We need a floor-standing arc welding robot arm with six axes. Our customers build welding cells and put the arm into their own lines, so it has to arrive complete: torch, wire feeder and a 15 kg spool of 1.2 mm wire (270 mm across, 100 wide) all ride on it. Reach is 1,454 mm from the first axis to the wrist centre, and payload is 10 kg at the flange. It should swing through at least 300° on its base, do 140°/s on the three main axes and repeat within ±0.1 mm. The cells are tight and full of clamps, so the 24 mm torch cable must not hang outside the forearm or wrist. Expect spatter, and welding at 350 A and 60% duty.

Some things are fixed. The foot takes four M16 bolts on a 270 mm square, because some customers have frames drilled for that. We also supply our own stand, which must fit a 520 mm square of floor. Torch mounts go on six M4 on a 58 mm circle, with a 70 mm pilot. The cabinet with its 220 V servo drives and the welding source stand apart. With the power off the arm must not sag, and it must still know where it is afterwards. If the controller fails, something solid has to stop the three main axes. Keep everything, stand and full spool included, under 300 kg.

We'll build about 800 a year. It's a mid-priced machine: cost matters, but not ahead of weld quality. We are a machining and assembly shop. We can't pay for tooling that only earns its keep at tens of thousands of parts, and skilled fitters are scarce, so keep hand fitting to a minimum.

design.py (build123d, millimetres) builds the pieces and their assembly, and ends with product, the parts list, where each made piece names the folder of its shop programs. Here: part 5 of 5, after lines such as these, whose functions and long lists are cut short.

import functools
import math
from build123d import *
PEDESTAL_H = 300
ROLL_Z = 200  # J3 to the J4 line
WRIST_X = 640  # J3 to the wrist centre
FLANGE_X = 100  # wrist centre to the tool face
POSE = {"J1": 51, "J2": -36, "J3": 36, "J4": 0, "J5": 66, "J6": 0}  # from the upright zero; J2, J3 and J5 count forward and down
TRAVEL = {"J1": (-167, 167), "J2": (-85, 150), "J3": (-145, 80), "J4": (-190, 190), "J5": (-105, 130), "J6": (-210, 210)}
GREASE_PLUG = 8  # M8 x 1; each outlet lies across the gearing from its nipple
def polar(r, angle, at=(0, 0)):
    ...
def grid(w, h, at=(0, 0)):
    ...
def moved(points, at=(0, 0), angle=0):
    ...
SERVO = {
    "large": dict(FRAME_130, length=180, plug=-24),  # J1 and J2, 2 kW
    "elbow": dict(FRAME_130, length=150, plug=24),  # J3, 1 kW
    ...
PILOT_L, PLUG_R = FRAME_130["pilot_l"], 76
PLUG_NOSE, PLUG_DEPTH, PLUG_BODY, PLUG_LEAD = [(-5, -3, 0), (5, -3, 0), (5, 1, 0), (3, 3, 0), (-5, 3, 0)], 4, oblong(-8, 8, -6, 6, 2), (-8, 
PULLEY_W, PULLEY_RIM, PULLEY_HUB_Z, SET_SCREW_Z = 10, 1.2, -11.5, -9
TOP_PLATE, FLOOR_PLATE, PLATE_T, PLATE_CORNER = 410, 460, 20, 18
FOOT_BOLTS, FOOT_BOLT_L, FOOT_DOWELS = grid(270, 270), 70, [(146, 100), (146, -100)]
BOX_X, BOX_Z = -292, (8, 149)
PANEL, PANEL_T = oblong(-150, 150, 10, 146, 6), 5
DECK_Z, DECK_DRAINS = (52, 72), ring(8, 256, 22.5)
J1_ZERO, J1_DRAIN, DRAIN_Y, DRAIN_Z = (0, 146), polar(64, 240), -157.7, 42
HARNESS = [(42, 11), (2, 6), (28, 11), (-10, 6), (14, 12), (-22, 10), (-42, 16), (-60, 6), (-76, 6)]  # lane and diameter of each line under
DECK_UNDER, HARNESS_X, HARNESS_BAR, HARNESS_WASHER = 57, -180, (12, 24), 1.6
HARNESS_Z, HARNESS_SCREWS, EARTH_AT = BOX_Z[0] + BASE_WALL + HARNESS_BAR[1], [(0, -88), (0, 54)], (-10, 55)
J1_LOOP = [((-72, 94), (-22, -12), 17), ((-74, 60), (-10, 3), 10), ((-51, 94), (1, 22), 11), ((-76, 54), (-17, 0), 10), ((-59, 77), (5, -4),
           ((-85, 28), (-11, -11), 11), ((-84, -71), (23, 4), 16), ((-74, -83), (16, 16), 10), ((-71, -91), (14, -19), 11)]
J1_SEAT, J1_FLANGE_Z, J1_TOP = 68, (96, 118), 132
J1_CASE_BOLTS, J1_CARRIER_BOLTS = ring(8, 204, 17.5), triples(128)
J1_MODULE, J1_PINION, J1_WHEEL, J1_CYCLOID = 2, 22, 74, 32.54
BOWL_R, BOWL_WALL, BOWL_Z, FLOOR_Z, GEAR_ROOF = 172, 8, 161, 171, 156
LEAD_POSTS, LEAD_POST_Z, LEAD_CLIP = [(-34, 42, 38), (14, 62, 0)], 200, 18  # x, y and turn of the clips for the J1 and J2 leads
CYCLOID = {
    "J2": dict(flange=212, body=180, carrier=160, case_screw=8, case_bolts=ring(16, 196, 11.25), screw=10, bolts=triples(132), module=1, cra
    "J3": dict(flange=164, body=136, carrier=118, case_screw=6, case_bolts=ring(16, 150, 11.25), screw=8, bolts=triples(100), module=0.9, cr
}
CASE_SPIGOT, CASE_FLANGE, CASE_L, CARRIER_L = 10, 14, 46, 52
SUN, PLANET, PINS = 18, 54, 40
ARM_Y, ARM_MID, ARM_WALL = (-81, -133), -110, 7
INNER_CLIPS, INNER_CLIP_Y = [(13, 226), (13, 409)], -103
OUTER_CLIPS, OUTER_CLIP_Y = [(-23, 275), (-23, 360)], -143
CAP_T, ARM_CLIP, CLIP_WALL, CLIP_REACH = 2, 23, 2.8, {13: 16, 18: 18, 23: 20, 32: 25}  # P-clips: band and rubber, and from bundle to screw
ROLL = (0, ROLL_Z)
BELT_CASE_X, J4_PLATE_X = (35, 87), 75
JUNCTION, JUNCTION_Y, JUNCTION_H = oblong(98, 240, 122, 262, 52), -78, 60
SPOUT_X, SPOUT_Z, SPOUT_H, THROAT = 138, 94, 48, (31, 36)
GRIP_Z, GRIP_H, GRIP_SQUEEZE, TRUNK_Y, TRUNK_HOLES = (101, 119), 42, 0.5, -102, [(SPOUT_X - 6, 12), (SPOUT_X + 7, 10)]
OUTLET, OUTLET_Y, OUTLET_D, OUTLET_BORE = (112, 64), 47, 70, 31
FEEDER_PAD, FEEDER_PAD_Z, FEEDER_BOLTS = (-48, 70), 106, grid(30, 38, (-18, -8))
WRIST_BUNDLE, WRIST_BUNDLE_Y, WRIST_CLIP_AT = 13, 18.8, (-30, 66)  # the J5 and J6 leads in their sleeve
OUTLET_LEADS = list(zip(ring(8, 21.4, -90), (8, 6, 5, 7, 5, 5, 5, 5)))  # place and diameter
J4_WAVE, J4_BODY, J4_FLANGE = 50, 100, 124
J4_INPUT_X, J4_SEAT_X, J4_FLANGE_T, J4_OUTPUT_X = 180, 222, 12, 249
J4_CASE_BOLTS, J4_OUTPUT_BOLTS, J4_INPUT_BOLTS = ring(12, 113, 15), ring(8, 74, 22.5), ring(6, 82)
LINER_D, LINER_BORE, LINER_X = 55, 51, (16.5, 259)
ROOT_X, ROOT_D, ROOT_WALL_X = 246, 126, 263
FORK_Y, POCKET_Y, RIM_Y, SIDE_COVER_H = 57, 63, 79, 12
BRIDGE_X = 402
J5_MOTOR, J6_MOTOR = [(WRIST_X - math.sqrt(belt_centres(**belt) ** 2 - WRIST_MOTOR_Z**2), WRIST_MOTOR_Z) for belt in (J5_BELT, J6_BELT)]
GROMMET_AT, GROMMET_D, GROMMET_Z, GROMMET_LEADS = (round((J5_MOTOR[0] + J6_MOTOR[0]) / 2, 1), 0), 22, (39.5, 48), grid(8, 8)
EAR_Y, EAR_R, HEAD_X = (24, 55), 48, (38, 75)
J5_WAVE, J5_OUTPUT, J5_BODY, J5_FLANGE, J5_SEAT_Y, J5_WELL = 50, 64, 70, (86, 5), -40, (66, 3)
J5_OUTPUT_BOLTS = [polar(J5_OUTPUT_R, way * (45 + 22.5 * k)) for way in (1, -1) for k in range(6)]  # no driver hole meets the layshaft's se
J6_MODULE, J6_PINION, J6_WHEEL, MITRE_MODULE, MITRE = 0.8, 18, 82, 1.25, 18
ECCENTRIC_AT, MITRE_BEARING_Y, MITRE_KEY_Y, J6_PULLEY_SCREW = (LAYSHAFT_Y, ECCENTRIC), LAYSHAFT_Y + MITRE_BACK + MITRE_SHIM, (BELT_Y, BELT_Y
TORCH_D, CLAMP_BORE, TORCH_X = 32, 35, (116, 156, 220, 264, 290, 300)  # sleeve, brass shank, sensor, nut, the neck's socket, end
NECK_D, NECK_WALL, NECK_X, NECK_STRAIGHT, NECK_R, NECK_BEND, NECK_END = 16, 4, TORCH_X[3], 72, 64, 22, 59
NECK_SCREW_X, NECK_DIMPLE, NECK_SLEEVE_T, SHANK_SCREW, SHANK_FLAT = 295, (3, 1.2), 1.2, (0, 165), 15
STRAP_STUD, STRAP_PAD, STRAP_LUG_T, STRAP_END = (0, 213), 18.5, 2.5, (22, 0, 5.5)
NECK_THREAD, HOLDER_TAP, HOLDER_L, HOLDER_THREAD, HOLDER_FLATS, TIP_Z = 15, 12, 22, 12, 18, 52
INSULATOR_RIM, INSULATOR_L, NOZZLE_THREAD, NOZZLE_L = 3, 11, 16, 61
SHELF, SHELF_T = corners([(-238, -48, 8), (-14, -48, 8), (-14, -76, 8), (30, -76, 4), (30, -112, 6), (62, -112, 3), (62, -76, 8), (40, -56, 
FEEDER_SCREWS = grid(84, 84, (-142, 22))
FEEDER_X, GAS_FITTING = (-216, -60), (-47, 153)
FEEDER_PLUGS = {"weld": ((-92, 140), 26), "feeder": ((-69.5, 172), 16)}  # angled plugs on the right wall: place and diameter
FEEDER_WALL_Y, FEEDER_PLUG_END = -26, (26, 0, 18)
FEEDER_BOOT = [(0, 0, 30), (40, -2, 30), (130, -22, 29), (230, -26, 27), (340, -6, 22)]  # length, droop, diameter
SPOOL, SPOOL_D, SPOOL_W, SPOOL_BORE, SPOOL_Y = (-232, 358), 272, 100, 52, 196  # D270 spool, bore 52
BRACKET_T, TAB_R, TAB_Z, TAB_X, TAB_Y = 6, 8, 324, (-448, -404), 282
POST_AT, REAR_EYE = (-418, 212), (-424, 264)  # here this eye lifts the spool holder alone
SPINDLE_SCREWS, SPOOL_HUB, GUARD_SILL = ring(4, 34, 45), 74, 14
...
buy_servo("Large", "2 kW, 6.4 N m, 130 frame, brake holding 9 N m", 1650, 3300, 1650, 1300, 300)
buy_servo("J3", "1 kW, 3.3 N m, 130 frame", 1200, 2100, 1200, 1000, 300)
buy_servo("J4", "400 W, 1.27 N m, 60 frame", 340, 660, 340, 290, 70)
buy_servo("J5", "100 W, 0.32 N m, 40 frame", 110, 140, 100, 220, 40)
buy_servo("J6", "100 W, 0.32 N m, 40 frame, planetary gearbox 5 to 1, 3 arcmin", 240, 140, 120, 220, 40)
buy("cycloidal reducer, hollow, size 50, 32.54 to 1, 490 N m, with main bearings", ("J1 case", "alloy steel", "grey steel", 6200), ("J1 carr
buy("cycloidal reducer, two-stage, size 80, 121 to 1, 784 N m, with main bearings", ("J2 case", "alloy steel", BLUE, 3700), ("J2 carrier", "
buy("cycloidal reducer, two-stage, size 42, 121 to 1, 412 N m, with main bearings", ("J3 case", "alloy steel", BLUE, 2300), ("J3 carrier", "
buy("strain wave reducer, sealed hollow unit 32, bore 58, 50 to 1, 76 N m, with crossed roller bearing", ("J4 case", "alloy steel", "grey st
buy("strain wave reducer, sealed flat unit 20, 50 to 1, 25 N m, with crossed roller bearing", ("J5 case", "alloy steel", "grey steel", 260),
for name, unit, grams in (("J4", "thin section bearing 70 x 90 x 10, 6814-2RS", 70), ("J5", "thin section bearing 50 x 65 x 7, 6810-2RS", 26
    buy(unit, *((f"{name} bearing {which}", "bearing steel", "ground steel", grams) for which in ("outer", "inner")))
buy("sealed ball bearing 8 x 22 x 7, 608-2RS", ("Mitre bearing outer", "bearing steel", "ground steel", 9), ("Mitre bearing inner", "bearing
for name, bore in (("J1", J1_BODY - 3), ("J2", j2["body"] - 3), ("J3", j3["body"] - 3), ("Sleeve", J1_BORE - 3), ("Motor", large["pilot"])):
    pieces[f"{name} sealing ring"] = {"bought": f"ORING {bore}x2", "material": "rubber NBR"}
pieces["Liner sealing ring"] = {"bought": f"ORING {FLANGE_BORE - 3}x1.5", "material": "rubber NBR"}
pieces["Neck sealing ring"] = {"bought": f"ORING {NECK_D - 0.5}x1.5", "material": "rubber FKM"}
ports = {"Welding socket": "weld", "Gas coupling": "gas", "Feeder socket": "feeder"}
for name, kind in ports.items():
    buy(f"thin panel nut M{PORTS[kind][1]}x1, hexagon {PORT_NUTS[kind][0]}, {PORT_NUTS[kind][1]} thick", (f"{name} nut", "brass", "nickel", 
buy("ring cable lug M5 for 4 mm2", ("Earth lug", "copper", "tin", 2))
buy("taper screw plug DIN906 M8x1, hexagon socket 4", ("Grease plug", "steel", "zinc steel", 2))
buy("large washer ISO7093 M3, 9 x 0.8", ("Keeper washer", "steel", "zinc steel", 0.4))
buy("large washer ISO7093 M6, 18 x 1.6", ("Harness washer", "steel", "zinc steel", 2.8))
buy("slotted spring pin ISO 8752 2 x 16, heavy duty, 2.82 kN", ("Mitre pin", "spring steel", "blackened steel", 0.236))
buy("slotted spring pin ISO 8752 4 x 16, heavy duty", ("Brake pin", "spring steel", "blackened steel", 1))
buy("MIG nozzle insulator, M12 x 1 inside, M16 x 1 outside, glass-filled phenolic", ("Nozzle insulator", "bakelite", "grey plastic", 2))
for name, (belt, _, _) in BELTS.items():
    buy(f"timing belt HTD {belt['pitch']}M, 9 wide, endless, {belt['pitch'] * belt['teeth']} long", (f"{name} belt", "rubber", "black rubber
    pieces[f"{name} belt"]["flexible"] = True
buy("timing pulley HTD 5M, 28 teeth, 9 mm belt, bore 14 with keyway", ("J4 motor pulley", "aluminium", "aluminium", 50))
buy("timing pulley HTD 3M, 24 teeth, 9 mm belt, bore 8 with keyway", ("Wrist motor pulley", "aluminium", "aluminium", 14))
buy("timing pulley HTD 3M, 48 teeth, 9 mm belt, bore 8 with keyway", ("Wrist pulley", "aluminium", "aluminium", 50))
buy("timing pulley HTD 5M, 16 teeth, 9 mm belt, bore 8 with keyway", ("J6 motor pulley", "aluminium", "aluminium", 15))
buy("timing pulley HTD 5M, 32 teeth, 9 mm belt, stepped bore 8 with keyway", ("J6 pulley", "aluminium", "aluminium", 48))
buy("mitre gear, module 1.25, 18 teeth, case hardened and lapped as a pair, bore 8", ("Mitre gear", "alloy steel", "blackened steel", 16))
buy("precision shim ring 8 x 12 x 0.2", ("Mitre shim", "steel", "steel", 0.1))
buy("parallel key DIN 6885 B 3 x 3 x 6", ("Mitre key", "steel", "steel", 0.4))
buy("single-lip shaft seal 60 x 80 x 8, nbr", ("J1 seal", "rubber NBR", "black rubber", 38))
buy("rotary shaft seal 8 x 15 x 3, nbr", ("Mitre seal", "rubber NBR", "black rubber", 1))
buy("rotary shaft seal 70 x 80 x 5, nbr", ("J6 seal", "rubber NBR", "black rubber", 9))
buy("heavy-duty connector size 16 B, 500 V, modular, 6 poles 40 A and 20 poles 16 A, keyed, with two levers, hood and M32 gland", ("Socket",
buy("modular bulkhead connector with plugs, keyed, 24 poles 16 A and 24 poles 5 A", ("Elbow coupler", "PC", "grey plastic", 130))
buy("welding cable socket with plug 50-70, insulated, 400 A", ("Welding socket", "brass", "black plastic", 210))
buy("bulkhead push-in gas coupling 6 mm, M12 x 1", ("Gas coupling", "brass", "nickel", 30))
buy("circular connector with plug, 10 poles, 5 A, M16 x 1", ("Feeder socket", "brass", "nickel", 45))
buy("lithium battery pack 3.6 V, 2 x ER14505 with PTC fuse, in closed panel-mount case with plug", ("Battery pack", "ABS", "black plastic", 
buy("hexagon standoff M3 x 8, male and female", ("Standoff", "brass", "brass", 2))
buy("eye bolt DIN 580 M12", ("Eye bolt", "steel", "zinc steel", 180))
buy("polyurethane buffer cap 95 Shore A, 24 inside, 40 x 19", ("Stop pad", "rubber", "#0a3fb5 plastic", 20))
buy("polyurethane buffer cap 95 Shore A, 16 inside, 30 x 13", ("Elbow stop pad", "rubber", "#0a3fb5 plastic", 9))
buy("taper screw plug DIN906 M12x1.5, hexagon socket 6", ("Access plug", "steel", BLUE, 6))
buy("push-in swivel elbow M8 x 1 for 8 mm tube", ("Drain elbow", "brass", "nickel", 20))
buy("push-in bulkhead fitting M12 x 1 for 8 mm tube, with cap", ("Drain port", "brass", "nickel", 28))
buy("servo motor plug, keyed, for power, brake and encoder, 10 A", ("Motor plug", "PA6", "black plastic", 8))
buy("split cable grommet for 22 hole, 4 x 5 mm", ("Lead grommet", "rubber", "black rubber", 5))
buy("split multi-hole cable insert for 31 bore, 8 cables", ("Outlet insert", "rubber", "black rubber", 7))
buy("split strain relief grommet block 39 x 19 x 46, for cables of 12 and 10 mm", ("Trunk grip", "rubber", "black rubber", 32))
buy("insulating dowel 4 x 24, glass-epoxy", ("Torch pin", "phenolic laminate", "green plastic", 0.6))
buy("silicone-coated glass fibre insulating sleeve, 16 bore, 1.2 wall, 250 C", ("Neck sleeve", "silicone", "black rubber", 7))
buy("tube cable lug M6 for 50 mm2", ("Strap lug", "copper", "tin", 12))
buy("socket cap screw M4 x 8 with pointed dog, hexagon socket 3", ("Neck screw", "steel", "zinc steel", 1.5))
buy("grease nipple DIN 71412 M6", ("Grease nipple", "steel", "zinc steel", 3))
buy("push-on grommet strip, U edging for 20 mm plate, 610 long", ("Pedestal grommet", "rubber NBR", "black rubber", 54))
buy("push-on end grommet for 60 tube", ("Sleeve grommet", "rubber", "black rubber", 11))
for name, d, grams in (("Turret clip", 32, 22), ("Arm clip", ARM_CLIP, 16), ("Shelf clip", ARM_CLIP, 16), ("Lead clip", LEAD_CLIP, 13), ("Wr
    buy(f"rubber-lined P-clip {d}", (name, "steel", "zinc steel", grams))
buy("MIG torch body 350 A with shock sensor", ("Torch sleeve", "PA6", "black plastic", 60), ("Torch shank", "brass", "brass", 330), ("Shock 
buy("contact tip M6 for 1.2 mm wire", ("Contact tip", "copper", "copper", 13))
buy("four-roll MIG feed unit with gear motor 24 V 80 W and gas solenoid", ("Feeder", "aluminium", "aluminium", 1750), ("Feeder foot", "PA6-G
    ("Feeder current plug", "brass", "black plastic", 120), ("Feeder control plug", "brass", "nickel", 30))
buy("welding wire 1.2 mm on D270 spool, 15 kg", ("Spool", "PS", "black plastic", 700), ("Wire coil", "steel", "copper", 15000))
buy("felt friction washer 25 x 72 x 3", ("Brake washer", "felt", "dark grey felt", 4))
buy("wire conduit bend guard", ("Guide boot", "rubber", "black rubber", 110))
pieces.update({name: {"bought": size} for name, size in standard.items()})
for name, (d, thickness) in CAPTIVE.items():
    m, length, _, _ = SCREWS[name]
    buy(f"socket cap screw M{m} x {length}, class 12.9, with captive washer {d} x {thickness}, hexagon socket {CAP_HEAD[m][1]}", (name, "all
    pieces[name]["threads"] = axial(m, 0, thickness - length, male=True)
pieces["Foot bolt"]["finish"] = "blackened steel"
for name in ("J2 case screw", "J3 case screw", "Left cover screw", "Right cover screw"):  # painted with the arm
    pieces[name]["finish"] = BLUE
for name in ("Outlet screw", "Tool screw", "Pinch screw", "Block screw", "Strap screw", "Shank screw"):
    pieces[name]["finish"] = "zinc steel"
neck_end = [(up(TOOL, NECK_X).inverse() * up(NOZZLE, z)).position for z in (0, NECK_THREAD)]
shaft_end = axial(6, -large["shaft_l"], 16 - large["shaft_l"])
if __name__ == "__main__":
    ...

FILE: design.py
    for name, listed in {
        "Large rotor": shaft_end, "J3 rotor": shaft_end,
        **{f"{name} motor": threads(SERVO[kind]["screw"], motor_screws(SERVO[kind]), 0, min(SERVO[kind]["flange"], 12)) for name, kind in (("J4", "roll"), ("J5", "bend"), ("J6", "twist"))},
        **{f"{name} carrier": threads(unit["screw"], unit["bolts"], CARRIER_L, CARRIER_L - 21) for name, unit in CYCLOID.items()},
        "J1 carrier": threads(12, J1_CARRIER_BOLTS, J1_SEAT, J1_SEAT + 23),
        "J4 flexspline": threads(5, J4_OUTPUT_BOLTS, J4_OUTPUT_X, J4_OUTPUT_X - 11),
        "J4 wave generator": threads(4, J4_INPUT_BOLTS, J4_INPUT_X, J4_INPUT_X + 12),
        "J5 flexspline": threads(3, J5_OUTPUT_BOLTS, -J5_SEAT_Y, 10 - J5_SEAT_Y),
        "J4 motor pulley": [thread(3, (7, 0, SET_SCREW_Z), (13, 0, SET_SCREW_Z))],
        "Wrist motor pulley": [thread(3, (4, 0, SET_SCREW_Z), (9, 0, SET_SCREW_Z))],
        "Wrist pulley": [thread(4, (4, 0, 0), (21, 0, 0))],
        "J6 motor pulley": [thread(3, (4, 0, SET_SCREW_Z), (9, 0, SET_SCREW_Z))],
        "J6 pulley": [thread(4, (4, 0, J6_PULLEY_SCREW), (22, 0, J6_PULLEY_SCREW))],
        "Access plug": axial(12, 0, -8, male=True, pitch=1.5), "Drain elbow": axial(GREASE_PLUG, 0, -7, male=True, pitch=1), "Drain port": axial(12, 0, -16, male=True, pitch=1),
        **{name: axial(PORTS[kind][1], 0, -14, male=True, pitch=1) for name, kind in ports.items()},
        **{f"{name} nut": axial(PORTS[kind][1], 0, PORT_NUTS[kind][1], pitch=1) for name, kind in ports.items()},
        "Standoff": axial(3, 0, -PANEL_T, male=True) + axial(3, 8, 2),
        "Eye bolt": axial(12, 0, -20, male=True), "Grease plug": axial(8, 0, -8, male=True, pitch=1), "Grease nipple": axial(6, 0, -5, male=True),
        "Feeder foot": threads(6, FEEDER_SCREWS, FEEDER_PAD_Z + SHELF_T, FEEDER_PAD_Z + SHELF_T + 8),
        "Torch shank": [thread(6, (STRAP_PAD, *STRAP_STUD), (STRAP_PAD - 12, *STRAP_STUD)), thread(4, (SHANK_FLAT, *SHANK_SCREW), (4.5, *SHANK_SCREW))],
        "Shock sensor": [thread(4, (0, 12, NECK_SCREW_X), (0, NECK_D / 2, NECK_SCREW_X))], "Neck screw": axial(4, 0, -6, male=True),
        "Torch neck": [thread(NECK_D, *neck_end, male=True, pitch=1)], "Guide bush": axial(12, -22, -3, male=True),
        "Gas diffuser": axial(NECK_D, 0, HOLDER_TAP, pitch=1) + axial(HOLDER_THREAD, HOLDER_L + 2.5, HOLDER_L + INSULATOR_L, male=True, pitch=1) + axial(6, TIP_Z, TIP_Z - 10),
        "Nozzle insulator": axial(HOLDER_THREAD, 0, INSULATOR_L, pitch=1) + axial(NOZZLE_THREAD, INSULATOR_RIM, INSULATOR_L, male=True, pitch=1),
        "Gas nozzle": axial(NOZZLE_THREAD, 0, 10, pitch=1), "Contact tip": axial(6, 0, -8, male=True),
        "Spool spindle": axial(24, SPOOL_Y + SPOOL_HUB + 5, SPOOL_Y + SPOOL_HUB + 26, male=True, pitch=2), "Spool nut": axial(24, 0, 20, pitch=2),
        "Spool bracket": threads(POST_D, [POST_AT], TAB_Z, TAB_Z - BRACKET_T), "Guide post": axial(POST_D, POST_FOOT, TAB_Z + 4, male=True),
    }.items():
        pieces[name]["threads"] = listed

    # ------------------------------------------------------------ bodies and joints
    def each(name, count=None):
        return [f"{name}-{k + 1}" for k in range(count or len(SCREWS[name][3]))]

    def one(*names):
        return [f"{name}-1" for name in names]

    def stator_side(name, k=1):
        return [f"{name} {part}-{k}" for part in ("motor", "stator", "brake", "encoder")]

    def bearing(name, k=1):
        return [f"{name} bearing outer-{k}", f"{name} bearing inner-{k}"]

    def point(place, *p):
        return [round(v, 4) for v in (place * Pos(*p)).position]

    def way(place, x=0, y=0, z=0):
        return [round(v, 8) for v in ((place * Pos(x, y, z)).position - place.position).normalized()]

    torch_body = one("Torch shank", "Torch sleeve", "Shock sensor", "Sensor plug", "Neck nut")
    feeder = one("Feeder", "Feeder foot", "Feeder lid", "Feeder motor", "Gas valve", "Gas fitting", "Feeder boot", "Feeder current plug", "Feeder control plug")
    # Cycloidal discs wobble and belts run, but each is listed with the link that carries it
    bodies = {
        "base": one("Base"),
        "turret": [*one("Turret", "J1 case", "J1 sealing ring", "J1 seal", "J2 case", "J2 sealing ring", "Turret lid", "Turret clip", "Grease nipple", "Spool bracket", "Spool guard", "Spool spindle", "Brake washer", "Spool nut",
                        "Brake pin", "Brake plate", "Grease plug", "Guide post", "Guide plate", "Guide bush", "Guide boot"), *each("Guide nut", 3), *each("Lead clip", 2), *each("Motor sealing ring", 2),
                   *each("Eye bolt", 3), "Stop pad-2", "Stop pad-3", *stator_side("Large"), *stator_side("Large", 2)],
        "lower arm": [*one("Lower arm", "J2 carrier", "J3 carrier", "Shoulder cap", "Elbow cap"), *each("J2 disc", 2), *each("J3 disc", 2), *each("Arm clip", 4), "Grease nipple-2", "Grease nipple-3"],
        "elbow": [*one("Elbow housing", "J3 case", "J3 sealing ring", "Elbow coupler", "Junction cover", "Belt cover", "Liner bush", "Cable outlet", "J4 motor plate", "J4 belt", "J4 case", "J4 bearing outer", "Feeder shelf"),
                  *one("Outlet insert", "Trunk grip", "Wrist clip", "Shelf clip", "Motor plug"), *each("Elbow stop pad", 2), "Grease plug-2", "Motor sealing ring-3", *stator_side("J3"), *stator_side("J4"), *feeder],
        "forearm": [*one("Forearm", "J4 flexspline", "J4 dowel", "Bore liner", "Left cover", "Right cover", "J5 belt", "J6 belt", "J5 case", "J5 bearing outer"), *each("Wrist motor plate", 2), *each("Cover plug", 2), *stator_side("J5"), *stator_side("J6"),
                    "Lead grommet-1", "Motor plug-2", "Motor plug-3"],
        "wrist": [*one("Wrist housing", "J5 flexspline", "J5 dowel", "J5 bearing inner", "Trunnion", "Mitre seal", "J6 bearing outer", "Head plate", "J6 seal"), *each("Mitre bearing outer", 2), *each("Layshaft bearing outer", 2), *each("Keeper washer", 2),
                  *each("Mesh screw", 2), "Layshaft sleeve-1", "Grease nipple-4", "Grease plug-3"],
        "flange": [*one("Tool flange", "J6 gear", "J6 bearing inner", "Tool dowel", "Torch adapter", "Torch stay", "Torch clamp", "Torch neck", "Current block", "Gas diffuser", "Contact tip", "Gas nozzle"),
                   *one("Flange liner", "Liner sealing ring", "Torch bush", "Nozzle insulator", "Torch pin", "Neck sleeve", "Neck sealing ring", "Neck screw"), *each("Strap lug", 2), *torch_body],
        "J1 centre gear": one("J1 centre gear"),
        "J1 rotor": ["Large rotor-1", "J1 pinion-1"], "J2 rotor": ["Large rotor-2", "J2 pinion-1"], "J3 rotor": one("J3 rotor", "J3 pinion"),
        **{f"{joint} crank {k}": [f"{joint} crank-{k}"] for joint in CYCLOID for k in (1, 2, 3)},
        "J4 input": one("J4 wave generator", "Drive tube", "J4 pulley", "J4 bearing inner"), "J4 rotor": one("J4 rotor", "J4 motor pulley", "Set screw"),
        "J5 input": ["J5 wave generator-1", "Wrist pulley-1", "Pulley screw-1"], "J5 rotor": ["J5 rotor-1", "Wrist motor pulley-1", "Set screw-2"],
        "J6 layshaft": [*one("Layshaft", "Layshaft spacer"), *each("Layshaft bearing inner", 2), "Mitre gear-2", "Mitre pin-2"],
        "J6 input": [*one("Mitre shaft", "Mitre gear", "Mitre pin", "Mitre shim", "Mitre key"), *each("Mitre bearing inner", 2), "J6 pulley-1", "Pulley screw-2"], "J6 rotor": ["J6 rotor-1", "J6 motor pulley-1", "Set screw-3"],
        "spool": one("Spool", "Wire coil"), "feed": one("Feed roll"),
    }
    for name, (_, _, body, _) in SCREWS.items():
        bodies[body] += each(name)

    def hinge(name, parent, place, moves=None, **more):
        return {"name": name, "type": "hinge", "on": parent, "moves": moves or name, "at": point(place, 0, 0, 0), "axis": way(place, z=1), **more}

    links = ["base", "turret", "lower arm", "elbow", "forearm", "wrist", "flange"]
    axes = {"J1": up(TUR, J1_FLANGE_Z[0]), "J2": ARM * on("+Y", ARM_Y[0]), "J3": ELB * on("+Y", ARM_Y[0]), "J4": up(BARREL, J4_SEAT_X), "J5": TRUNNION, "J6": up(TOOL, HEAD_X[1] - 6)}
    joints = [
        *(hinge(name, links[k], place, links[k + 1], range=[end - POSE[name] for end in TRAVEL[name]]) for k, (name, place) in enumerate(axes.items())),
        hinge("J1 centre gear", "turret", up(TUR, J1_TOP)), hinge("J1 rotor", "turret", MOTOR["J1"]), hinge("J2 rotor", "turret", MOTOR["J2"]), hinge("J3 rotor", "elbow", MOTOR["J3"]),
        *(hinge(f"{joint} crank {k + 1}", "lower arm", place * Rot(180, 0, 0)) for joint, places in cranks.items() for k, place in enumerate(places)),
        hinge("J4 input", "elbow", up(BARREL, J4_PLATE_X)), hinge("J4 rotor", "elbow", MOTOR["J4"]),
        hinge("J5 input", "forearm", up(LEFT, -POCKET_Y)), hinge("J5 rotor", "forearm", MOTOR["J5"]),
        hinge("J6 layshaft", "wrist", layshaft_bearings[0]), hinge("J6 input", "wrist", mitre_bearings[0]), hinge("J6 rotor", "forearm", MOTOR["J6"] * Rot(180, 0, 0)),
        hinge("spool", "turret", up(REEL, SPOOL_Y), holds_by=one("Brake washer", "Spool")),
        hinge("feed", "elbow", feed_shaft),  # no axis of the robot: the welding source runs the feeder's own gear motor, and the wire draws the spool
    ]

    def couple(follows, drive, between, **how):
        return {"follows": follows, "drive": drive, "between": between, **how}

    cycloid_ratio = 1 + PLANET / SUN * PINS  # the teeth give 3 to 1; the rotors' couples add the carrier's own turn
    couples = [
        couple("J1 centre gear", "J1", one("J1 centre gear", "J1 carrier"), ratio=-J1_CYCLOID, unit=True),
        couple("J1 rotor", "J1 centre gear", one("J1 pinion", "J1 centre gear"), ratio=-J1_WHEEL / J1_PINION),
        *(couple(f"{joint} crank {k}", joint, [f"{joint} crank-{k}", f"{joint} {output}-1"], ratio=turns, unit=True) for joint, output, turns in (("J2", "carrier", -PINS), ("J3", "case", PINS)) for k in (1, 2, 3)),
        *(couple(f"{joint} rotor", f"{joint} crank 1", one(f"{joint} pinion", f"{joint} crank"), ratio=-cycloid_ratio / PINS) for joint in CYCLOID),
        couple("J4 input", "J4", one("J4 wave generator", "J4 flexspline"), ratio=-J4_WAVE, unit=True),
        couple("J4 rotor", "J4 input", one("J4 motor pulley", "J4 pulley"), belt="J4 belt-1"),
        couple("J5 input", "J5", one("J5 wave generator", "J5 flexspline"), ratio=-J5_WAVE, unit=True),
        couple("J5 rotor", "J5 input", one("Wrist motor pulley", "Wrist pulley"), belt="J5 belt-1"),
        couple("J6 layshaft", "J6", one("Layshaft", "J6 gear"), ratio=-J6_WHEEL / J6_PINION),
        couple("J6 input", "J6 layshaft", each("Mitre gear", 2), ratio=-1),
        couple("J6 rotor", "J6 input", ["J6 motor pulley-1", "J6 pulley-1"], belt="J6 belt-1"),
    ]
    # Motor torque x ratio x efficiency, or what the gearing or belt bears where that is less. Ratios: 109, 121, 121, 100, 100, 46.
    drives = [{"joint": joint, "by": by, "rated": rated, "peak": peak, "speed": speed, "brake": True} for joint, by, rated, peak, speed in (
        ("J1", ["Large stator-1", "Large rotor-1"], 490, 1225, 169), ("J2", ["Large stator-2", "Large rotor-2"], 620, 1850, 169), ("J3", one("J3 stator", "J3 rotor"), 320, 950, 169),
        ("J4", one("J4 stator", "J4 rotor"), 76, 216, 300), ("J5", one("J5 stator", "J5 rotor"), 22, 56, 220), ("J6", one("J6 stator", "J6 rotor"), 6, 12, 500))]
    drives[-1]["with"] = "J5"  # the controller turns the J6 motor with J5 too; the couples leave that out

    joins = [
        [*one("Pedestal foot", "Pedestal column"), "weld"], [*one("Pedestal top", "Pedestal column"), "weld"],  # MAG fillets all round, with 5 mm legs that clear the bolt heads on the foot plate's 270 square
        *([dowel_pin, "Pedestal top-1", "press"] for dowel_pin in each("Foot dowel", 2)),
        *([*one(a, b), "press"] for a, b in (("J1 seal", "Turret"), ("J6 seal", "Head plate"), ("Tool dowel", "Tool flange"), ("Guide boot", "Guide bush"), ("Sleeve grommet", "Cable sleeve"), ("Mitre pin", "Mitre shaft"), ("Brake pin", "Spool spindle"),
                                             ("J4 bearing inner", "Drive tube"), ("J5 bearing inner", "Trunnion"), ("J6 bearing outer", "Wrist housing"), ("Mitre key", "Mitre shaft"),
                                             ("Pedestal grommet", "Pedestal top"), ("Lead grommet", "Forearm"), ("Outlet insert", "Cable outlet"), ("Mitre seal", "Trunnion"), ("J4 dowel", "Forearm"), ("J5 dowel", "Wrist housing"))),
        *([f"Motor plug-{k}", f"{joint} encoder-1", "press"] for k, joint in enumerate(MOTOR_PLUGS, 1)),
        ["Mitre pin-2", "Layshaft-1", "press"], [*one("Stop pin", "Base"), "press"], [*one("Stop gasket", "Base"), "press"], [*one("Trunk grip", "Junction cover"), "press"],
        *([pad, screw, "press"] for pad, screw in zip(each("Stop pad", 3) + each("Elbow stop pad", 2), one("Stop pin") + each("J2 stop screw") + each("J3 stop screw"))),
        *([f"{name}-{k}", f"{seat}-1", "press"] for name, seat in (("Mitre bearing outer", "Trunnion"), ("Mitre bearing inner", "Mitre shaft"), ("Layshaft bearing outer", "Layshaft sleeve"), ("Layshaft bearing inner", "Layshaft")) for k in (1, 2)),
        [*one("Torch clamp", "Torch bush"), "clamp"], [*one("Torch bush", "Torch shank"), "press"],  # pushed on, and then squeezed by the clamp
        [*one("Current block", "Torch neck"), "clamp"],
        [*one("Bore liner", "Forearm"), "glue"],  # retaining compound
    ]

    # ------------------------------------------------------------ order of assembly
    def put(names, place=None, travel=0, **direction):
        step = {"put": [names] if isinstance(names, str) else names}
        return {**step, "from": way(place, **(direction or {"z": 1})), "travel": travel} if travel else step

    def screw_in(name):
        return put(each(name), SCREWS[name][3][0], SCREWS[name][1] + 1)

    def feed_in(names, place, *moves):
        return {"put": names, "path": [point(Pos(-place.position) * place, *move) for move in moves]}

    def group(name, *steps):
        return {"group": name, "steps": list(steps)}

    def stretch_on(name, k=1):
        return {"put": [f"{name}-{k}"], "in_place": "opened"}  # O-rings, belts and edging are drawn endless, and are stretched or looped on

    def geared_motor(joint, name, k=1):
        return [group(f"{joint} motor", put([*stator_side(name, k), f"{name} rotor-{k}"]), put(f"{joint} pinion-1", MOTOR[joint], 35, z=-1), screw_in(f"{joint} pinion screw"), stretch_on("Motor sealing ring", joint[1])),
                put(f"@{joint} motor", MOTOR[joint], 220), screw_in(f"{joint} motor screw")]

    def cycloid_unit(joint):
        return [group(f"{joint} reducer", put([*one(f"{joint} case", f"{joint} carrier"), *each(f"{joint} disc", 2), *each(f"{joint} crank", 3)]), stretch_on(f"{joint} sealing ring")),
                put(f"@{joint} reducer", CASE[joint], 140), screw_in(f"{joint} case screw")]

    def belt_motor(joint, plate, pulley, k):
        return [group(f"{joint} motor", put([*stator_side(joint), f"{joint} rotor-1"]), put(plate, MOTOR[joint], 35, z=-1), screw_in(f"{joint} motor screw"), put(pulley, MOTOR[joint], 30, z=-1), put(f"Set screw-{k}", set_screws[k - 1], 12)),
                put(f"@{joint} motor", MOTOR[joint], 220, z=-1), stretch_on(f"{joint} belt"), screw_in(f"{joint} plate screw")]

    # Carriers, trunnion, head plate and the covers of the belt rooms are set on liquid flange sealant. Cables are drawn in before their clips, clamps and covers go on.
    # With J1 at zero, each line of the harness is let down the sleeve untwisted until its mark meets its clip; in the sleeve the lines lie untied, in cable grease.
    # Trunnion and layshaft sleeve are warmed to 80 C, so that the outer rings drop in and no press passes through the balls;
    # the J4 bearing is warmed likewise and slid on its tube, so that none passes through the reducer.
    order = [
        put("Pedestal foot-1"), put("Pedestal column-1", BASE, 30), put("Pedestal top-1", BASE, 30), put(each("Foot dowel", 2), BASE, 20), stretch_on("Pedestal grommet"),
        group("J1 reducer", put([*one("J1 case", "J1 carrier", "J1 centre gear"), *each("J1 disc", 2)]), stretch_on("J1 sealing ring")),
        group("sleeve", put("Cable sleeve-1"), stretch_on("Sleeve sealing ring")),
        group("slewing unit", put("Turret-1"), put("J1 seal-1", BASE, 60, z=-1), put("@J1 reducer", BASE, 60, z=-1), screw_in("J1 case screw"),
              put("@sleeve", BASE, 120, z=-1), put("Base-1", BASE, 110, z=-1), screw_in("J1 carrier screw"), put("Earth lug-1", EARTH, 60), screw_in("Earth screw"), put("Drain elbow-1", DRAIN_ELBOW, 60)),
        put("@slewing unit", BASE, 30), *(feed_in(each("Foot bolt", 4)[k:k + 2], BASE, (0, 0, FOOT_BOLT_L + 10), (0, y, 0)) for k, y in ((0, -150), (2, 150))),
        put("Stop pin-1", BASE, 90), put("Stop gasket-1", BASE, 30), put([*one("Stop pad", "Grease nipple", "Eye bolt"), "Eye bolt-3"], BASE, 25), put("Drain port-1", DRAIN_PORT, 20), put("Grease plug-1", grease_plugs[0], 12),
        *(feed_in(names, BASE, (0, 0, lift), (-130, 0, 0)) for names, lift in ((["Harness clamp-2"], 20), (["Harness clamp-1"], 5), (each("Harness washer", 2), 20))),
        put(each("Harness screw"), BASE, 145), put(each("Access plug", 2), BASE, 10),
        # Hoods and plugs are mated last, but go in here with their sockets
        group("panel", put("Connector panel-1"), put(each("Standoff", 4), BASE, 10, x=1), put("Battery board-1", BASE, 20, x=1), screw_in("Board screw"),
              put(each("Socket", 2) + each("Hood", 2) + each("Gland", 2), BASE, 30, x=-1), screw_in("Socket screw"), put(one(*ports), BASE, 20, x=-1), put([f"{name} nut-1" for name in ports], BASE, 20, x=1)),
        put("@panel", BASE, 50, x=-1), screw_in("Panel screw"), put("Battery pack-1", BASE, 110, x=-1), screw_in("Battery screw"),
        put(one("Turret clip", "Sleeve grommet") + each("Lead clip", 2), TUR, 100), screw_in("Turret clip screw"), *geared_motor("J1", "Large"), *cycloid_unit("J2"), *geared_motor("J2", "Large", 2),
        screw_in("J2 stop screw"), put(["Stop pad-2", "Stop pad-3"], TUR, 20, y=-1),
        put("Lower arm-1", ARM, 100, y=-1), screw_in("J2 carrier screw"), put(each("Arm clip", 4), ARM, 60, y=-1), screw_in("Arm clip screw"),
        group("J4 reducer", put(one("J4 case", "J4 flexspline", "J4 wave generator")), put("Drive tube-1", BARREL, 20, z=-1), screw_in("Drive tube screw"), put(bearing("J4"), BARREL, 30, z=-1)),
        group("elbow", put("Elbow housing-1"), *cycloid_unit("J3"), *geared_motor("J3", "J3"), screw_in("J3 stop screw"), put(each("Elbow stop pad", 2), ELB, 12, y=-1), put("Grease plug-2", grease_plugs[1], 12),
              put("@J4 reducer", BARREL, 200), screw_in("J4 case screw"), put("J4 pulley-1", BARREL, 50, z=-1), screw_in("J4 pulley screw"),
              *belt_motor("J4", "J4 motor plate-1", "J4 motor pulley-1", 1),
              put("Cable outlet-1", ELB, 20, y=1), screw_in("Outlet screw"), put("Outlet insert-1", ELB, 15, y=1), put("Motor plug-1", MOTOR_PLUGS["J4"], 10)),
        put("@elbow", ELB, 100, y=1), screw_in("J3 carrier screw"),
        group("layshaft", put("Layshaft-1"), put(bearing("Layshaft", 2), HAND, 45, z=-1), put("Layshaft spacer-1", HAND, 40, z=-1), put("Layshaft sleeve-1", HAND, 45, z=-1), put(bearing("Layshaft"), HAND, 25, z=-1),
              put("Mitre gear-2", HAND, 20, z=-1), put("Mitre pin-2", LAYSHAFT, 20, x=1)),
        group("flange", put("Tool flange-1"), put(bearing("J6"), TOOL, 20, z=-1), put("Flange liner-1", TOOL, 40, z=-1), put("J6 gear-1", TOOL, 30, z=-1), screw_in("J6 gear screw"),
              stretch_on("Liner sealing ring"), put("Tool dowel-1", TOOL, 12)),
        group("mitre shaft", put("Mitre shaft-1"), put("Mitre gear-1", TRUNNION, 20, z=-1), put("Mitre pin-1", TRUNNION, 20, x=1), put("Mitre shim-1", TRUNNION, 30), put(bearing("Mitre"), TRUNNION, 30)),
        group("trunnion", put("Trunnion-1"), put(bearing("J5"), TRUNNION, 20, z=-1), put("Mitre seal-1", TRUNNION, 25, z=-1), put("@mitre shaft", TRUNNION, 40, z=-1),
              put(bearing("Mitre", 2), TRUNNION, 20), put("Mitre key-1", TRUNNION, 10, x=-1)),
        group("J5 reducer", put(one("J5 case", "J5 flexspline", "J5 wave generator")), put("Wrist pulley-1", RIGHT, 20), put("Pulley screw-1", pulley_screws[0], 25)),
        group("forearm", put("Forearm-1"), put("J4 dowel-1", FORE, 10, x=-1), put("Bore liner-1", FORE, 30, x=-1)), put("@forearm", FORE, 240, x=1), screw_in("J4 output screw"),
        group("wrist", put("Wrist housing-1"), put("J5 dowel-1", RIGHT, 30), put("Grease nipple-4", nipples[3], 10), put("Grease plug-3", grease_plugs[2], 12)), put("@wrist", FORE, 160, x=1),
        put("@J5 reducer", RIGHT, 50), screw_in("J5 case screw"), put(each("J5 output screw"), LEFT, 130),
        put("@layshaft", HAND, 80), put(each("Keeper washer", 2), HAND, 35), screw_in("Keeper screw"), put("@flange", HAND, 45), put("Head plate-1", HAND, 40), screw_in("Head screw"), put("J6 seal-1", HAND, 35),
        put(each("Mesh screw", 2), WR, 45), put("@trunnion", LEFT, 50), screw_in("Trunnion screw"), put("J6 pulley-1", TRUNNION, 20), put("Pulley screw-2", pulley_screws[1], 25),
        *belt_motor("J5", "Wrist motor plate-1", "Wrist motor pulley-1", 2), *belt_motor("J6", "Wrist motor plate-2", "J6 motor pulley-1", 3),
        put("Lead grommet-1", FORE, 20, z=-1), put("Motor plug-2", MOTOR_PLUGS["J5"], 10), put("Motor plug-3", MOTOR_PLUGS["J6"], 20),
        put("Left cover-1", LEFT, 20), screw_in("Left cover screw"), put("Right cover-1", RIGHT, 20), screw_in("Right cover screw"), put("Cover plug-1", LEFT, 14), put("Cover plug-2", RIGHT, 14),
        put(["Grease nipple-2", "Grease nipple-3"], ARM, 20, y=-1), put(one("Shoulder cap", "Elbow cap"), ARM, 20, y=-1), screw_in("Cap screw"),
        put("Liner bush-1", ELB, 15, x=-1), put("Belt cover-1", ELB, 30, x=-1), screw_in("Belt cover screw"),

        put("Elbow coupler-1", ELB, 20, y=-1), screw_in("Coupler screw"), put("Trunk grip-1", ELB, 20, y=-1), put("Junction cover-1", ELB, 50, y=-1), screw_in("Junction screw"), put("Turret lid-1", TUR, 20), screw_in("Lid screw"),
        put("Feeder shelf-1", ELB, 10), screw_in("Shelf screw"), put(one("Wrist clip", "Shelf clip"), ELB, 10), screw_in("Wrist clip screw"), screw_in("Shelf clip screw"),
        put([*feeder, "Feed roll-1"], ELB, 40), screw_in("Feeder screw"),
        group("torch mount", put("Torch adapter-1"), put("Torch stay-1", TOOL, 20), screw_in("Stay screw")), put("@torch mount", TOOL, 30), screw_in("Tool screw"),
        group("torch clamp", put("Torch clamp-1"), put("Torch bush-1", TOOL, 40, z=-1)),
        group("torch", put(torch_body), stretch_on("Neck sealing ring"), put("@torch clamp", TOOL, 95, z=-1), put("Torch pin-1", TOOL, 26, y=-1), screw_in("Pinch screw"), screw_in("Shank screw")),
        put("@torch", TOOL, 110), screw_in("Clamp screw"),
        group("neck", put("Torch neck-1"), {"put": ["Neck sleeve-1"], "along": "Torch neck-1"}, put("Current block-1", TOOL, 70, z=-1), put("Gas diffuser-1", NOZZLE, 20), put("Contact tip-1", NOZZLE, 12), put("Nozzle insulator-1", NOZZLE, 70), put("Gas nozzle-1", NOZZLE, 70)),
        put("@neck", TOOL, 40), put("Neck screw-1", neck_screw, 10), put(each("Strap lug", 2), TOOL, 10, x=1), screw_in("Block screw"), screw_in("Strap screw"),
        group("spool holder", put("Spool bracket-1"), put("Spool guard-1", REEL, 120), put("Spool spindle-1", REEL, 120), screw_in("Spindle screw"), put("Brake pin-1", REEL, 15), put(["Eye bolt-2", "Guide post-1"], TUR, 25),
              put("Guide plate-1", TUR, 20), screw_in("Guide screw"), put("Guide bush-1", TUR, 30), put(each("Guide nut", 3), TUR, 22, z=-1), put("Guide boot-1", TUR, 25)),
        put("@spool holder", REEL, 40), screw_in("Bracket screw"), put(one("Spool", "Wire coil"), REEL, 120), put("Brake washer-1", REEL, 40), put("Brake plate-1", REEL, 40), put("Spool nut-1", REEL, 40),
    ]

    # ------------------------------------------------------------ cables
    def leg(body, place, *points):
        return [(body, (place * Pos(*p)).position) for p in points]

    def beside(path, place, *offset):
        """One cable of a bundle: the same way, shifted sideways."""
        ways, shift, shifted = [(b[1] - a[1]).normalized() for a, b in zip(path, path[1:])], (place * Pos(*offset)).position - place.position, []
        for (body, p), come, go in zip(path, ways[:1] + ways, ways + ways[-1:]):
            shift -= come * (shift.dot(come + go) / come.dot(come + go))
            shifted.append((body, p + shift))
        return shifted

    def cable(d, finish, *legs):
        """A cable along straight legs, each corner rounded as widely as its neighbours allow."""
        path = sum(legs, [])
        runs = [b[1] - a[1] for a, b in zip(path, path[1:])]
        sharp = [0, *(math.tan(math.radians(a.get_angle(b) / 2)) + 0.001 for a, b in zip(runs, runs[1:])), 0]
        radii = [run.length / (a + b) for run, a, b in zip(runs, sharp, sharp[1:])]
        marks = [(*path[0], runs[0])]
        for k, (body, p) in enumerate(path[1:-1], 1):
            come, go, r = runs[k - 1].normalized(), runs[k].normalized(), min(radii[k - 1:k + 1])
            crown = [(body, p + (go - come).normalized() * r * (math.hypot(1, sharp[k]) - 1), come + go)] if sharp[k] > 0.4 else []
            marks += [(body, p - come * r * sharp[k], come), *crown, (body, p + go * r * sharp[k], go)]
        marks.append((*path[-1], runs[-1]))
        marks = [a for a, b in zip(marks, marks[1:]) if (b[1] - a[1]).length > 0.2] + marks[-1:]
        return {"d": d, "finish": finish, "through": [[body, point(Location(), *p), way(Location(), *run)] for body, p, run in marks]}

    def from_panel(k, finish, at, *legs):
        """Line k of the harness: from the back of the connector panel, through the clamp in the rear box, round its loop in the pedestal, and up the J1 sleeve."""
        (lane, d), (drop, rise, gap) = HARNESS[k], J1_LOOP[k]
        level = [(x, lane, HARNESS_Z) for x in (HARNESS_X - 30, HARNESS_X - 6, HARNESS_X + 6, HARNESS_X + 20)]
        low = PLATE_T + gap + d / 2 - PEDESTAL_H
        return cable(d, finish, leg("base", BASE, (PANEL_X + 14, *at), (-259, *at), *level, (*drop, HARNESS_Z), (*drop, low), (*rise, low)), *legs)

    def up_to_clip(k, at, side, beyond):
        """A motor lead from the sleeve through its clip on the turret's floor."""
        x, z = side - CLIP_REACH[LEAD_CLIP], LEAD_CLIP / 2 + CLIP_WALL
        return leg("turret", TUR, (*at, BOWL_Z), (*at, LEAD_POST_Z + z)) + leg("turret", LEAD_CLIPS[k], (x, -7, z), (x, beyond, z))

    def through_boot(body, place, rows):
        return leg(body, place, (0, 0, 18), *boot_centres(rows)[1:])

    def to_plug(joint, body, kind, which, lead):
        motor, (brake, cap) = SERVO[kind], servo_levels(SERVO[kind])
        z = (brake + cap) / 2 if which == "power" else cap + 13
        return leg(body, MOTOR[joint], (motor["plug"] + math.copysign(lead, motor["plug"]), PLUG_R, z), (motor["plug"], PLUG_R, z))

    def to_small_plug(joint, body, side, lead):
        x, z = PLUG_LEAD
        return leg(body, MOTOR_PLUGS[joint], (x - lead, side, z), (x, side, z))

    def to_wrist_motor(joint, motor, hole, side):
        """From the J4 bore up through the grommet, and along the gallery between the two motors."""
        x, y = moved([hole], GROMMET_AT)[0]
        end = to_small_plug(joint, "forearm", side, abs(motor[0] - x) + PLUG_LEAD[0])
        return leg("forearm", FORE, (x, y, 16), (x, y, GROMMET_Z[0]), (x, y, (FORE.inverse() * Pos(end[0][1])).position.Z)) + end

    def to_feeder(kind, x, *bends):
        """From the clip on the shelf to a plug on the feeder."""
        return leg("elbow", ELB, *bends, (x, FEEDER_WALL_Y - FEEDER_PLUG_END[2], FEEDER_PLUGS[kind][0][1])) + leg("elbow", FEEDER_PLUG[kind], FEEDER_PLUG_END)

    def to_coupler(k):
        """A trunk cable through its grip in the spout."""
        return leg("elbow", ELB, *((TRUNK_HOLES[k][0], TRUNK_Y, z) for z in (SPOUT_Z, 140.5)))

    def to_floor(x, y, z, d, *bends):
        return leg("base", BASE, (x, y, z), *((bx, y, bz) for bx, bz in bends), (bends[-1][0] - 20, y, d / 2 - PEDESTAL_H), (bends[-1][0] - 160, y, d / 2 - PEDESTAL_H))

    JACKET, SLEEVING, RED, HOSE = "black rubber", "dark grey fabric", "#c8321e plastic", "#14307a plastic"
    trunk = (leg("turret", TUR, (7, -8, BOWL_Z), (7, -8, 215), (36, -56, 233), (35, -124, 231), (16, -236, 240), (56, -222, 322), (150, -204, 390))
             + leg("lower arm", ARM, (34, -204, -20), (-4, -190, 76)))
    (x_in, y_in), (x_out, y_out) = [(clips[0][0] - CLIP_REACH[ARM_CLIP], level - ARM_CLIP / 2 - CLIP_WALL) for clips, level in ((INNER_CLIPS, INNER_CLIP_Y), (OUTER_CLIPS, OUTER_CLIP_Y))]
    # From the arm's upper window the trunks hang in a free loop, long enough for the whole travel of J3.
    inside_arm = leg("lower arm", ARM, *((x_in, y_in, z) for z in (176, 214, 420, 476)), (-18, -205, 464))
    inside_arm += leg("lower arm", ELB, (68, -204, -244), (-40, -210, -220)) + leg("elbow", ELB, (44, -178, -5), (SPOUT_X, TRUNK_Y, 36), (SPOUT_X, TRUNK_Y, SPOUT_Z))
    outside_arm = leg("lower arm", ARM, *((x_out, y_out, z) for z in (220, 266, 370, 404)), (-94, -164, 494)) + leg("elbow", ELB, (-84, -196, 0))
    outside_arm += leg("elbow", SHELF_CLIP, *((-CLIP_REACH[ARM_CLIP], y, ARM_CLIP / 2 + CLIP_WALL) for y in (-84, -4, 3)))
    through_neck = leg("elbow", ELB, (147, JUNCTION_Y, 170), (147, -34, 170), (OUTLET[0], 2, OUTLET[1]), (OUTLET[0], 34, OUTLET[1]), (OUTLET[0], 68, OUTLET[1]))
    x_clip, z_clip = WRIST_CLIP_AT[0] + CLIP_REACH[WRIST_BUNDLE], FEEDER_PAD_Z + SHELF_T + CLIP_WALL + WRIST_BUNDLE / 2
    through_roll = leg("elbow", ELB, (x_clip, 82, z_clip), (x_clip, 58, z_clip), (x_clip, WRIST_BUNDLE_Y, z_clip), (x_clip, WRIST_BUNDLE_Y, ROLL_Z), (28, WRIST_BUNDLE_Y, ROLL_Z))
    through_roll += leg("forearm", FORE, (ROOT_X, WRIST_BUNDLE_Y, 0), (ROOT_X + 36, WRIST_BUNDLE_Y, 0))
    wrist_leads = [("J5", J5_MOTOR, GROMMET_LEADS[1], -2.5), ("J5", J5_MOTOR, GROMMET_LEADS[2], 2.5), ("J6", J6_MOTOR, GROMMET_LEADS[3], -2.5), ("J6", J6_MOTOR, GROMMET_LEADS[0], 2.5)]
    lead = [beside(through_neck, ELB, x, 0, z) for (x, z), _ in OUTLET_LEADS]
    hoop = lambda y: leg("elbow", ELB, *((x, y, z) for x, z in (polar(98, angle) for angle in range(-15, -200, -45))))
    board = BASE * on("+X", BOX_X + 9.6, BOARD_AT)

    # Supply, all from the cabinet and the welding source, which stand apart; the cabinet's stop circuit cuts the drives and the brake rail.
    #   220 V three-phase from six servo drives, fused in the cabinet; left socket. J1, J2 10 A (30 peak) on its 40 A poles, in leads of 4 x 1.5 + 2 x 0.5 mm2;
    #     J3 5 A (15), J4 2.8 A (8.4), J5 1.1 A (3.3) and J6 1.1 A on its 16 A poles. J6 reaches its peak torque at that current, and its drive is set to give no more.
    #   Protective earth: from the left socket to its own screw in the base, and in each motor's lead to its frame and link.
    #   24 V 5 A brake rail, one relay an axis; its pairs run in the motor leads.
    #   5 V 1.5 A and RS-485 for the six encoders, each from its drive; right socket. 3.6 V backup from the battery board.
    #     The battery pack is changed from outside with the controller on, while the encoders run on this rail.
    #     The cabinet's lockable switch then cuts the drives' main supply and the brake rail, but not this one.
    #   24 V 5 A from the welding source for feeder motor and gas valve, and the shock sensor's loop to the stop circuit; feeder socket.
    #   Welding current, 350 A at 32 V and 60% duty, in 70 mm2; welding socket, feeder, torch cable, shank, strap, block, neck, tip. Shielding gas, 25 l/min; gas coupling.
    # J1 and J2 have leads of their own. J3 to J6 share two trunk cables as far as the elbow coupler.
    # The eight cables through J1 are fine-stranded robot cable with PUR jackets, rated for a torsion of 360 degrees a metre each way; the gas hose is PUR.
    # The four leads through J4 are torsion cable with taped, fine-stranded cores, rated for 450 degrees in half a metre each way.
    #   They are laid untwisted with J4 at zero, and lie untied and greased in their wear sleeve.
    cables = [
        from_panel(0, JACKET, (92, 84), up_to_clip(0, (-19, -6), -3.2, 36), to_plug("J1", "turret", "large", "power", 62)),  # J1 motor and brake
        from_panel(1, JACKET, (22, 84), up_to_clip(0, (-19, 6), 5.6, 52), to_plug("J1", "turret", "large", "encoder", 78)),  # J1 encoder
        from_panel(2, JACKET, (78, 84), up_to_clip(1, (2, 19), 3.2, 42), leg("turret", TUR, (68, 106, 212), (84, 106, 312)), to_plug("J2", "turret", "large", "power", 24)),  # J2 motor and brake
        from_panel(3, JACKET, (8, 84), up_to_clip(1, (-10, 17), -5.6, 58), leg("turret", TUR, (64, 122, 212), (84, 124, 322)), to_plug("J2", "turret", "large", "encoder", 20)),  # J2 encoder
        from_panel(4, JACKET, (84, 58), beside(trunk, TUR, -5.2, -5, 0), beside(inside_arm, ARM, 4.9, 0, 0)[:-1], to_coupler(0)),  # J3 to J6 motors and brakes
        from_panel(5, JACKET, (14, 58), beside(trunk, TUR, -4.5, 6.2, 0), beside(inside_arm, ARM, -5.9, 0, 0)[:-1], to_coupler(1)),  # J3 to J6 encoders
        from_panel(6, JACKET, PORTS["weld"][0], beside(trunk, TUR, 7, 0, 0), beside(outside_arm, ARM, -3.4, 0, 0), to_feeder("weld", -46, (33, -44, 129))),  # welding current
        from_panel(7, JACKET, PORTS["gas"][0], beside(trunk, TUR, 3, 11, 0), beside(outside_arm, ARM, 7.4, 3.2, 0),
                   leg("elbow", ELB, (37, -46, 119), (4, 0, 123), (4, 60, GAS_FITTING[1]), (4, 134, GAS_FITTING[1])), leg("elbow", gas_inlet, (0, 0, 60), (0, 0, 36))),  # gas hose, to the valve's fitting
        from_panel(8, JACKET, PORTS["feeder"][0], beside(trunk, TUR, 3.5, -11, 0), beside(outside_arm, ARM, 7.4, -3.2, 0), to_feeder("feeder", -28, (42, -72, 122), (41, -72, 162))),  # feeder, valve and shock sensor
        cable(4, "#6aa82a plastic", leg("base", BASE, (PANEL_X + 14, SOCKETS[0], 104), (-256, SOCKETS[0], 104), (-190, 93, 40), (-84, 93, 40)), leg("base", EARTH, (-28, 0, 3), (-18, 0, 3))),  # protective earth of the base
        cable(8, "white plastic", leg("base", DRAIN_ELBOW, *((0, y, DECK_Z[0] - DRAIN_Z) for y in (18, 32))), leg("base", DRAIN_PORT, (0, 0, -30), (0, 0, -16))),  # J1 grease drain
        cable(28, SLEEVING, inside_arm[2:]),  # sleeve round the two trunk cables at the elbow
        cable(WRIST_BUNDLE, JACKET, through_roll),  # wear sleeve: keeps the J5 and J6 leads off the torch cable and the edges of the J4 bore
        cable(8, JACKET, lead[0], leg("elbow", ELB, (110, 96, 52)), hoop(96), to_plug("J3", "elbow", "elbow", "power", 50)),  # J3 motor and brake
        cable(6, JACKET, lead[1], leg("elbow", ELB, (118, 108, 56)), hoop(106), to_plug("J3", "elbow", "elbow", "encoder", 50)),  # J3 encoder
        cable(7, JACKET, lead[3], leg("elbow", ELB, (118, 104, 72), (118, 106, 160)), to_small_plug("J4", "elbow", 2.5, 30)),  # J4 motor and brake
        cable(5, JACKET, lead[2], leg("elbow", ELB, (124, 114, 66), (126, 114, 160)), to_small_plug("J4", "elbow", -3.5, 30)),  # J4 encoder
        *(cable(5, JACKET, lead[4 + k], leg("elbow", ELB, (108 - 2 * k, 92 + 3 * k, 76 - 5 * k)), beside(leg("elbow", ELB, (x_clip, 112, z_clip)) + through_roll, ELB, x, 0, z), to_wrist_motor(*end))
          for k, ((x, z), end) in enumerate(zip(grid(5, 5), wrist_leads))),  # J5 and J6: motor and brake, encoder
        cable(24, JACKET, leg("elbow", ELB, (FEEDER_X[1] + 16, *ROLL), (LINER_X[0], *ROLL)), leg("forearm", FORE, (BRIDGE_X + 18, 0, 0), (WRIST_X - 120, 0, 40)), leg("wrist", HAND, (0, 0, -42)),
              leg("flange", TOOL, (0, 0, TORCH_X[0]))),  # torch cable: its slack for J5 bows up between the beams
        cable(4, "steel", leg("flange", TOOL, (0, 0, TORCH_X[0]), *((0, 0, NECK_X + NECK_STRAIGHT + k * NECK_R * math.tan(math.radians(NECK_BEND / 2))) for k in (0, 1))),
              leg("flange", NOZZLE, (0, 0, NECK_THREAD - NECK_END), (0, 0, TIP_Z - 8))),  # spiral liner: leads the wire to the contact tip, and the gas flows round it
        cable(3, JACKET, leg("flange", TOOL, (-4, 37, TORCH_X[2] - 44), (-4, 37, 164), (-2, 14.9, 150))),  # shock sensor, into the torch cable
        cable(11, "#8a8a8c plastic", leg("flange", STRAP_LUGS[0], STRAP_END, (50, 0, STRAP_END[2])), leg("flange", STRAP_LUGS[1], (50, 0, STRAP_END[2]), STRAP_END)),  # 50 mm2 braid: takes the welding current round the shock sensor
        cable(4, JACKET, leg("elbow", ELB, (FEEDER_X[1], -8, 164), (-40, -8, 164), (-40, 24, 164))),  # gas valve, two cores
        cable(4, JACKET, leg("elbow", ELB, (-120, 108, 218), (-100, 108, 274), (-96, 70, 284), (-90, 30, 276), (-90, 30, ROLL_Z + 46))),  # feeder motor, plus
        cable(4, JACKET, leg("elbow", ELB, (-199, 110, 208), (-146, 112, 160), (-70, 108, 180), (-48, 60, 184), (-44, 30, 184), (FEEDER_X[1], 30, 184))),  # feeder motor, minus
        *(cable(1.6, colour, leg("base", BASE * on("+X", PANEL_X, BATTERY_AT), (pin - 18, 0, 33), (pin - 18, 0, 54)), leg("base", board * Pos(*BOARD_INLET), (pin, 0, 40), (pin, 0, 0)))
          for colour, pin in ((RED, -2.5), (JACKET, 0))),  # battery, plus and minus
        cable(5, JACKET, leg("base", board, (*BOARD_OUTLET, 0), (*BOARD_OUTLET, 34)), leg("base", BASE, (-244, -50, 128), (-246, SOCKETS[1], 106), (PANEL_X + 14, SOCKETS[1], 106))),  # backup, seven cores
        cable(1.2, "copper", leg("turret", SIDE_PAD, (-353, GUIDE[1], 402), (*GUIDE, 496), (*GUIDE, GUIDE_Z + 38))),  # welding wire
        cable(11, JACKET, through_boot("turret", up(guide, 18), GUIDE_BOOT), leg("turret", up(guide, 18), (58, 0, 308)),
              leg("turret", TUR, (-428, 392, 883), (-595, 438, 808), (-780, 423, 688), (-1020, 282, 600), (-1153, 130, 643), (-1196, 32, 750)),
              leg("elbow", TUR, (-1190, -60, 925), (-1030, -62, 1060)), leg("elbow", inlet, (12, 0, 400)), through_boot("elbow", inlet, FEEDER_BOOT)[::-1]),  # wire conduit, 2.45 m for the whole travel of J2 and J3
        cable(20, JACKET, to_floor(PANEL_X - 153, SOCKETS[0], SOCKET_Z, 20, (-492, 72), (-580, -16), (-640, -160))),  # motor cable from the cabinet
        cable(18, JACKET, to_floor(PANEL_X - 153, SOCKETS[1], SOCKET_Z, 18, (-506, 74), (-622, -30), (-690, -180))),  # encoder cable from the cabinet
        cable(14, RED, to_floor(PANEL_X - 100, *PORTS["weld"][0], 14, (-446, 68), (-573, -85), (-670, -206))),  # from the welding source
        cable(6, HOSE, to_floor(PANEL_X - 30, *PORTS["gas"][0], 6, (-454, 112), (-456, 20), (-456, -200))),  # from the gas bottle
        cable(8, JACKET, to_floor(PANEL_X - 44, *PORTS["feeder"][0], 8, (-400, 56), (-524, 68), (-650, -40), (-720, -190))),  # feeder control from the welding source
    ]

    product = {
        "name": "Six-axis arc welding robot",
        "yearly": 800,
        "pieces": pieces, "bodies": bodies, "joins": joins, "joints": joints, "couples": couples, "drives": drives, "cables": cables, "order": order,
        "tools": [{"on": "Tool flange-1", "at": point(TOOL, 0, 0, FLANGE_X), "payload_kg": 10}],
        "stands": False, "mounted": ["Pedestal foot-1"],
        "show": [
            {"move": {"J1": -80, "J2": 45, "J3": -30, "J4": 35, "J5": -15, "J6": -110}, "seconds": 1.4},
            {"move": {"J1": -72, "J2": 72, "J3": -42, "J4": 25, "J5": -20, "J6": -60}, "seconds": 0.8},
            {"move": {"J1": -50, "J2": 66, "J3": -33, "J4": 0, "J5": -24, "J6": 30, "spool": 40, "feed": 300}, "seconds": 1.2, "steady": True},
            {"move": {"J1": -28, "J2": 72, "J3": -42, "J4": -25, "J5": -20, "J6": 120, "spool": 80, "feed": 600}, "seconds": 1.2, "steady": True},
            {"move": {"J1": 0, "J2": 0, "J3": 0, "J4": 0, "J5": 0, "J6": 0}, "seconds": 1.4},
        ],
        # Arm 170 kg; feeder, torch and full spool 25 kg; the pedestal's 75 kg is an estimate.
        "spec": {"grams": 270000, "mates": [["Tool flange-1", "PCD 58"], ["Base-1", "holes 270"], ["Pedestal foot-1", "holes 270"]],
                 "flows": [{"of": "shielding gas", "bar": 0.2, "in": point(TOOL, 0, 0, TORCH_X[0] + 4), "out": point(NOZZLE, 5, 0, HOLDER_L + NOZZLE_L)}]},
    }
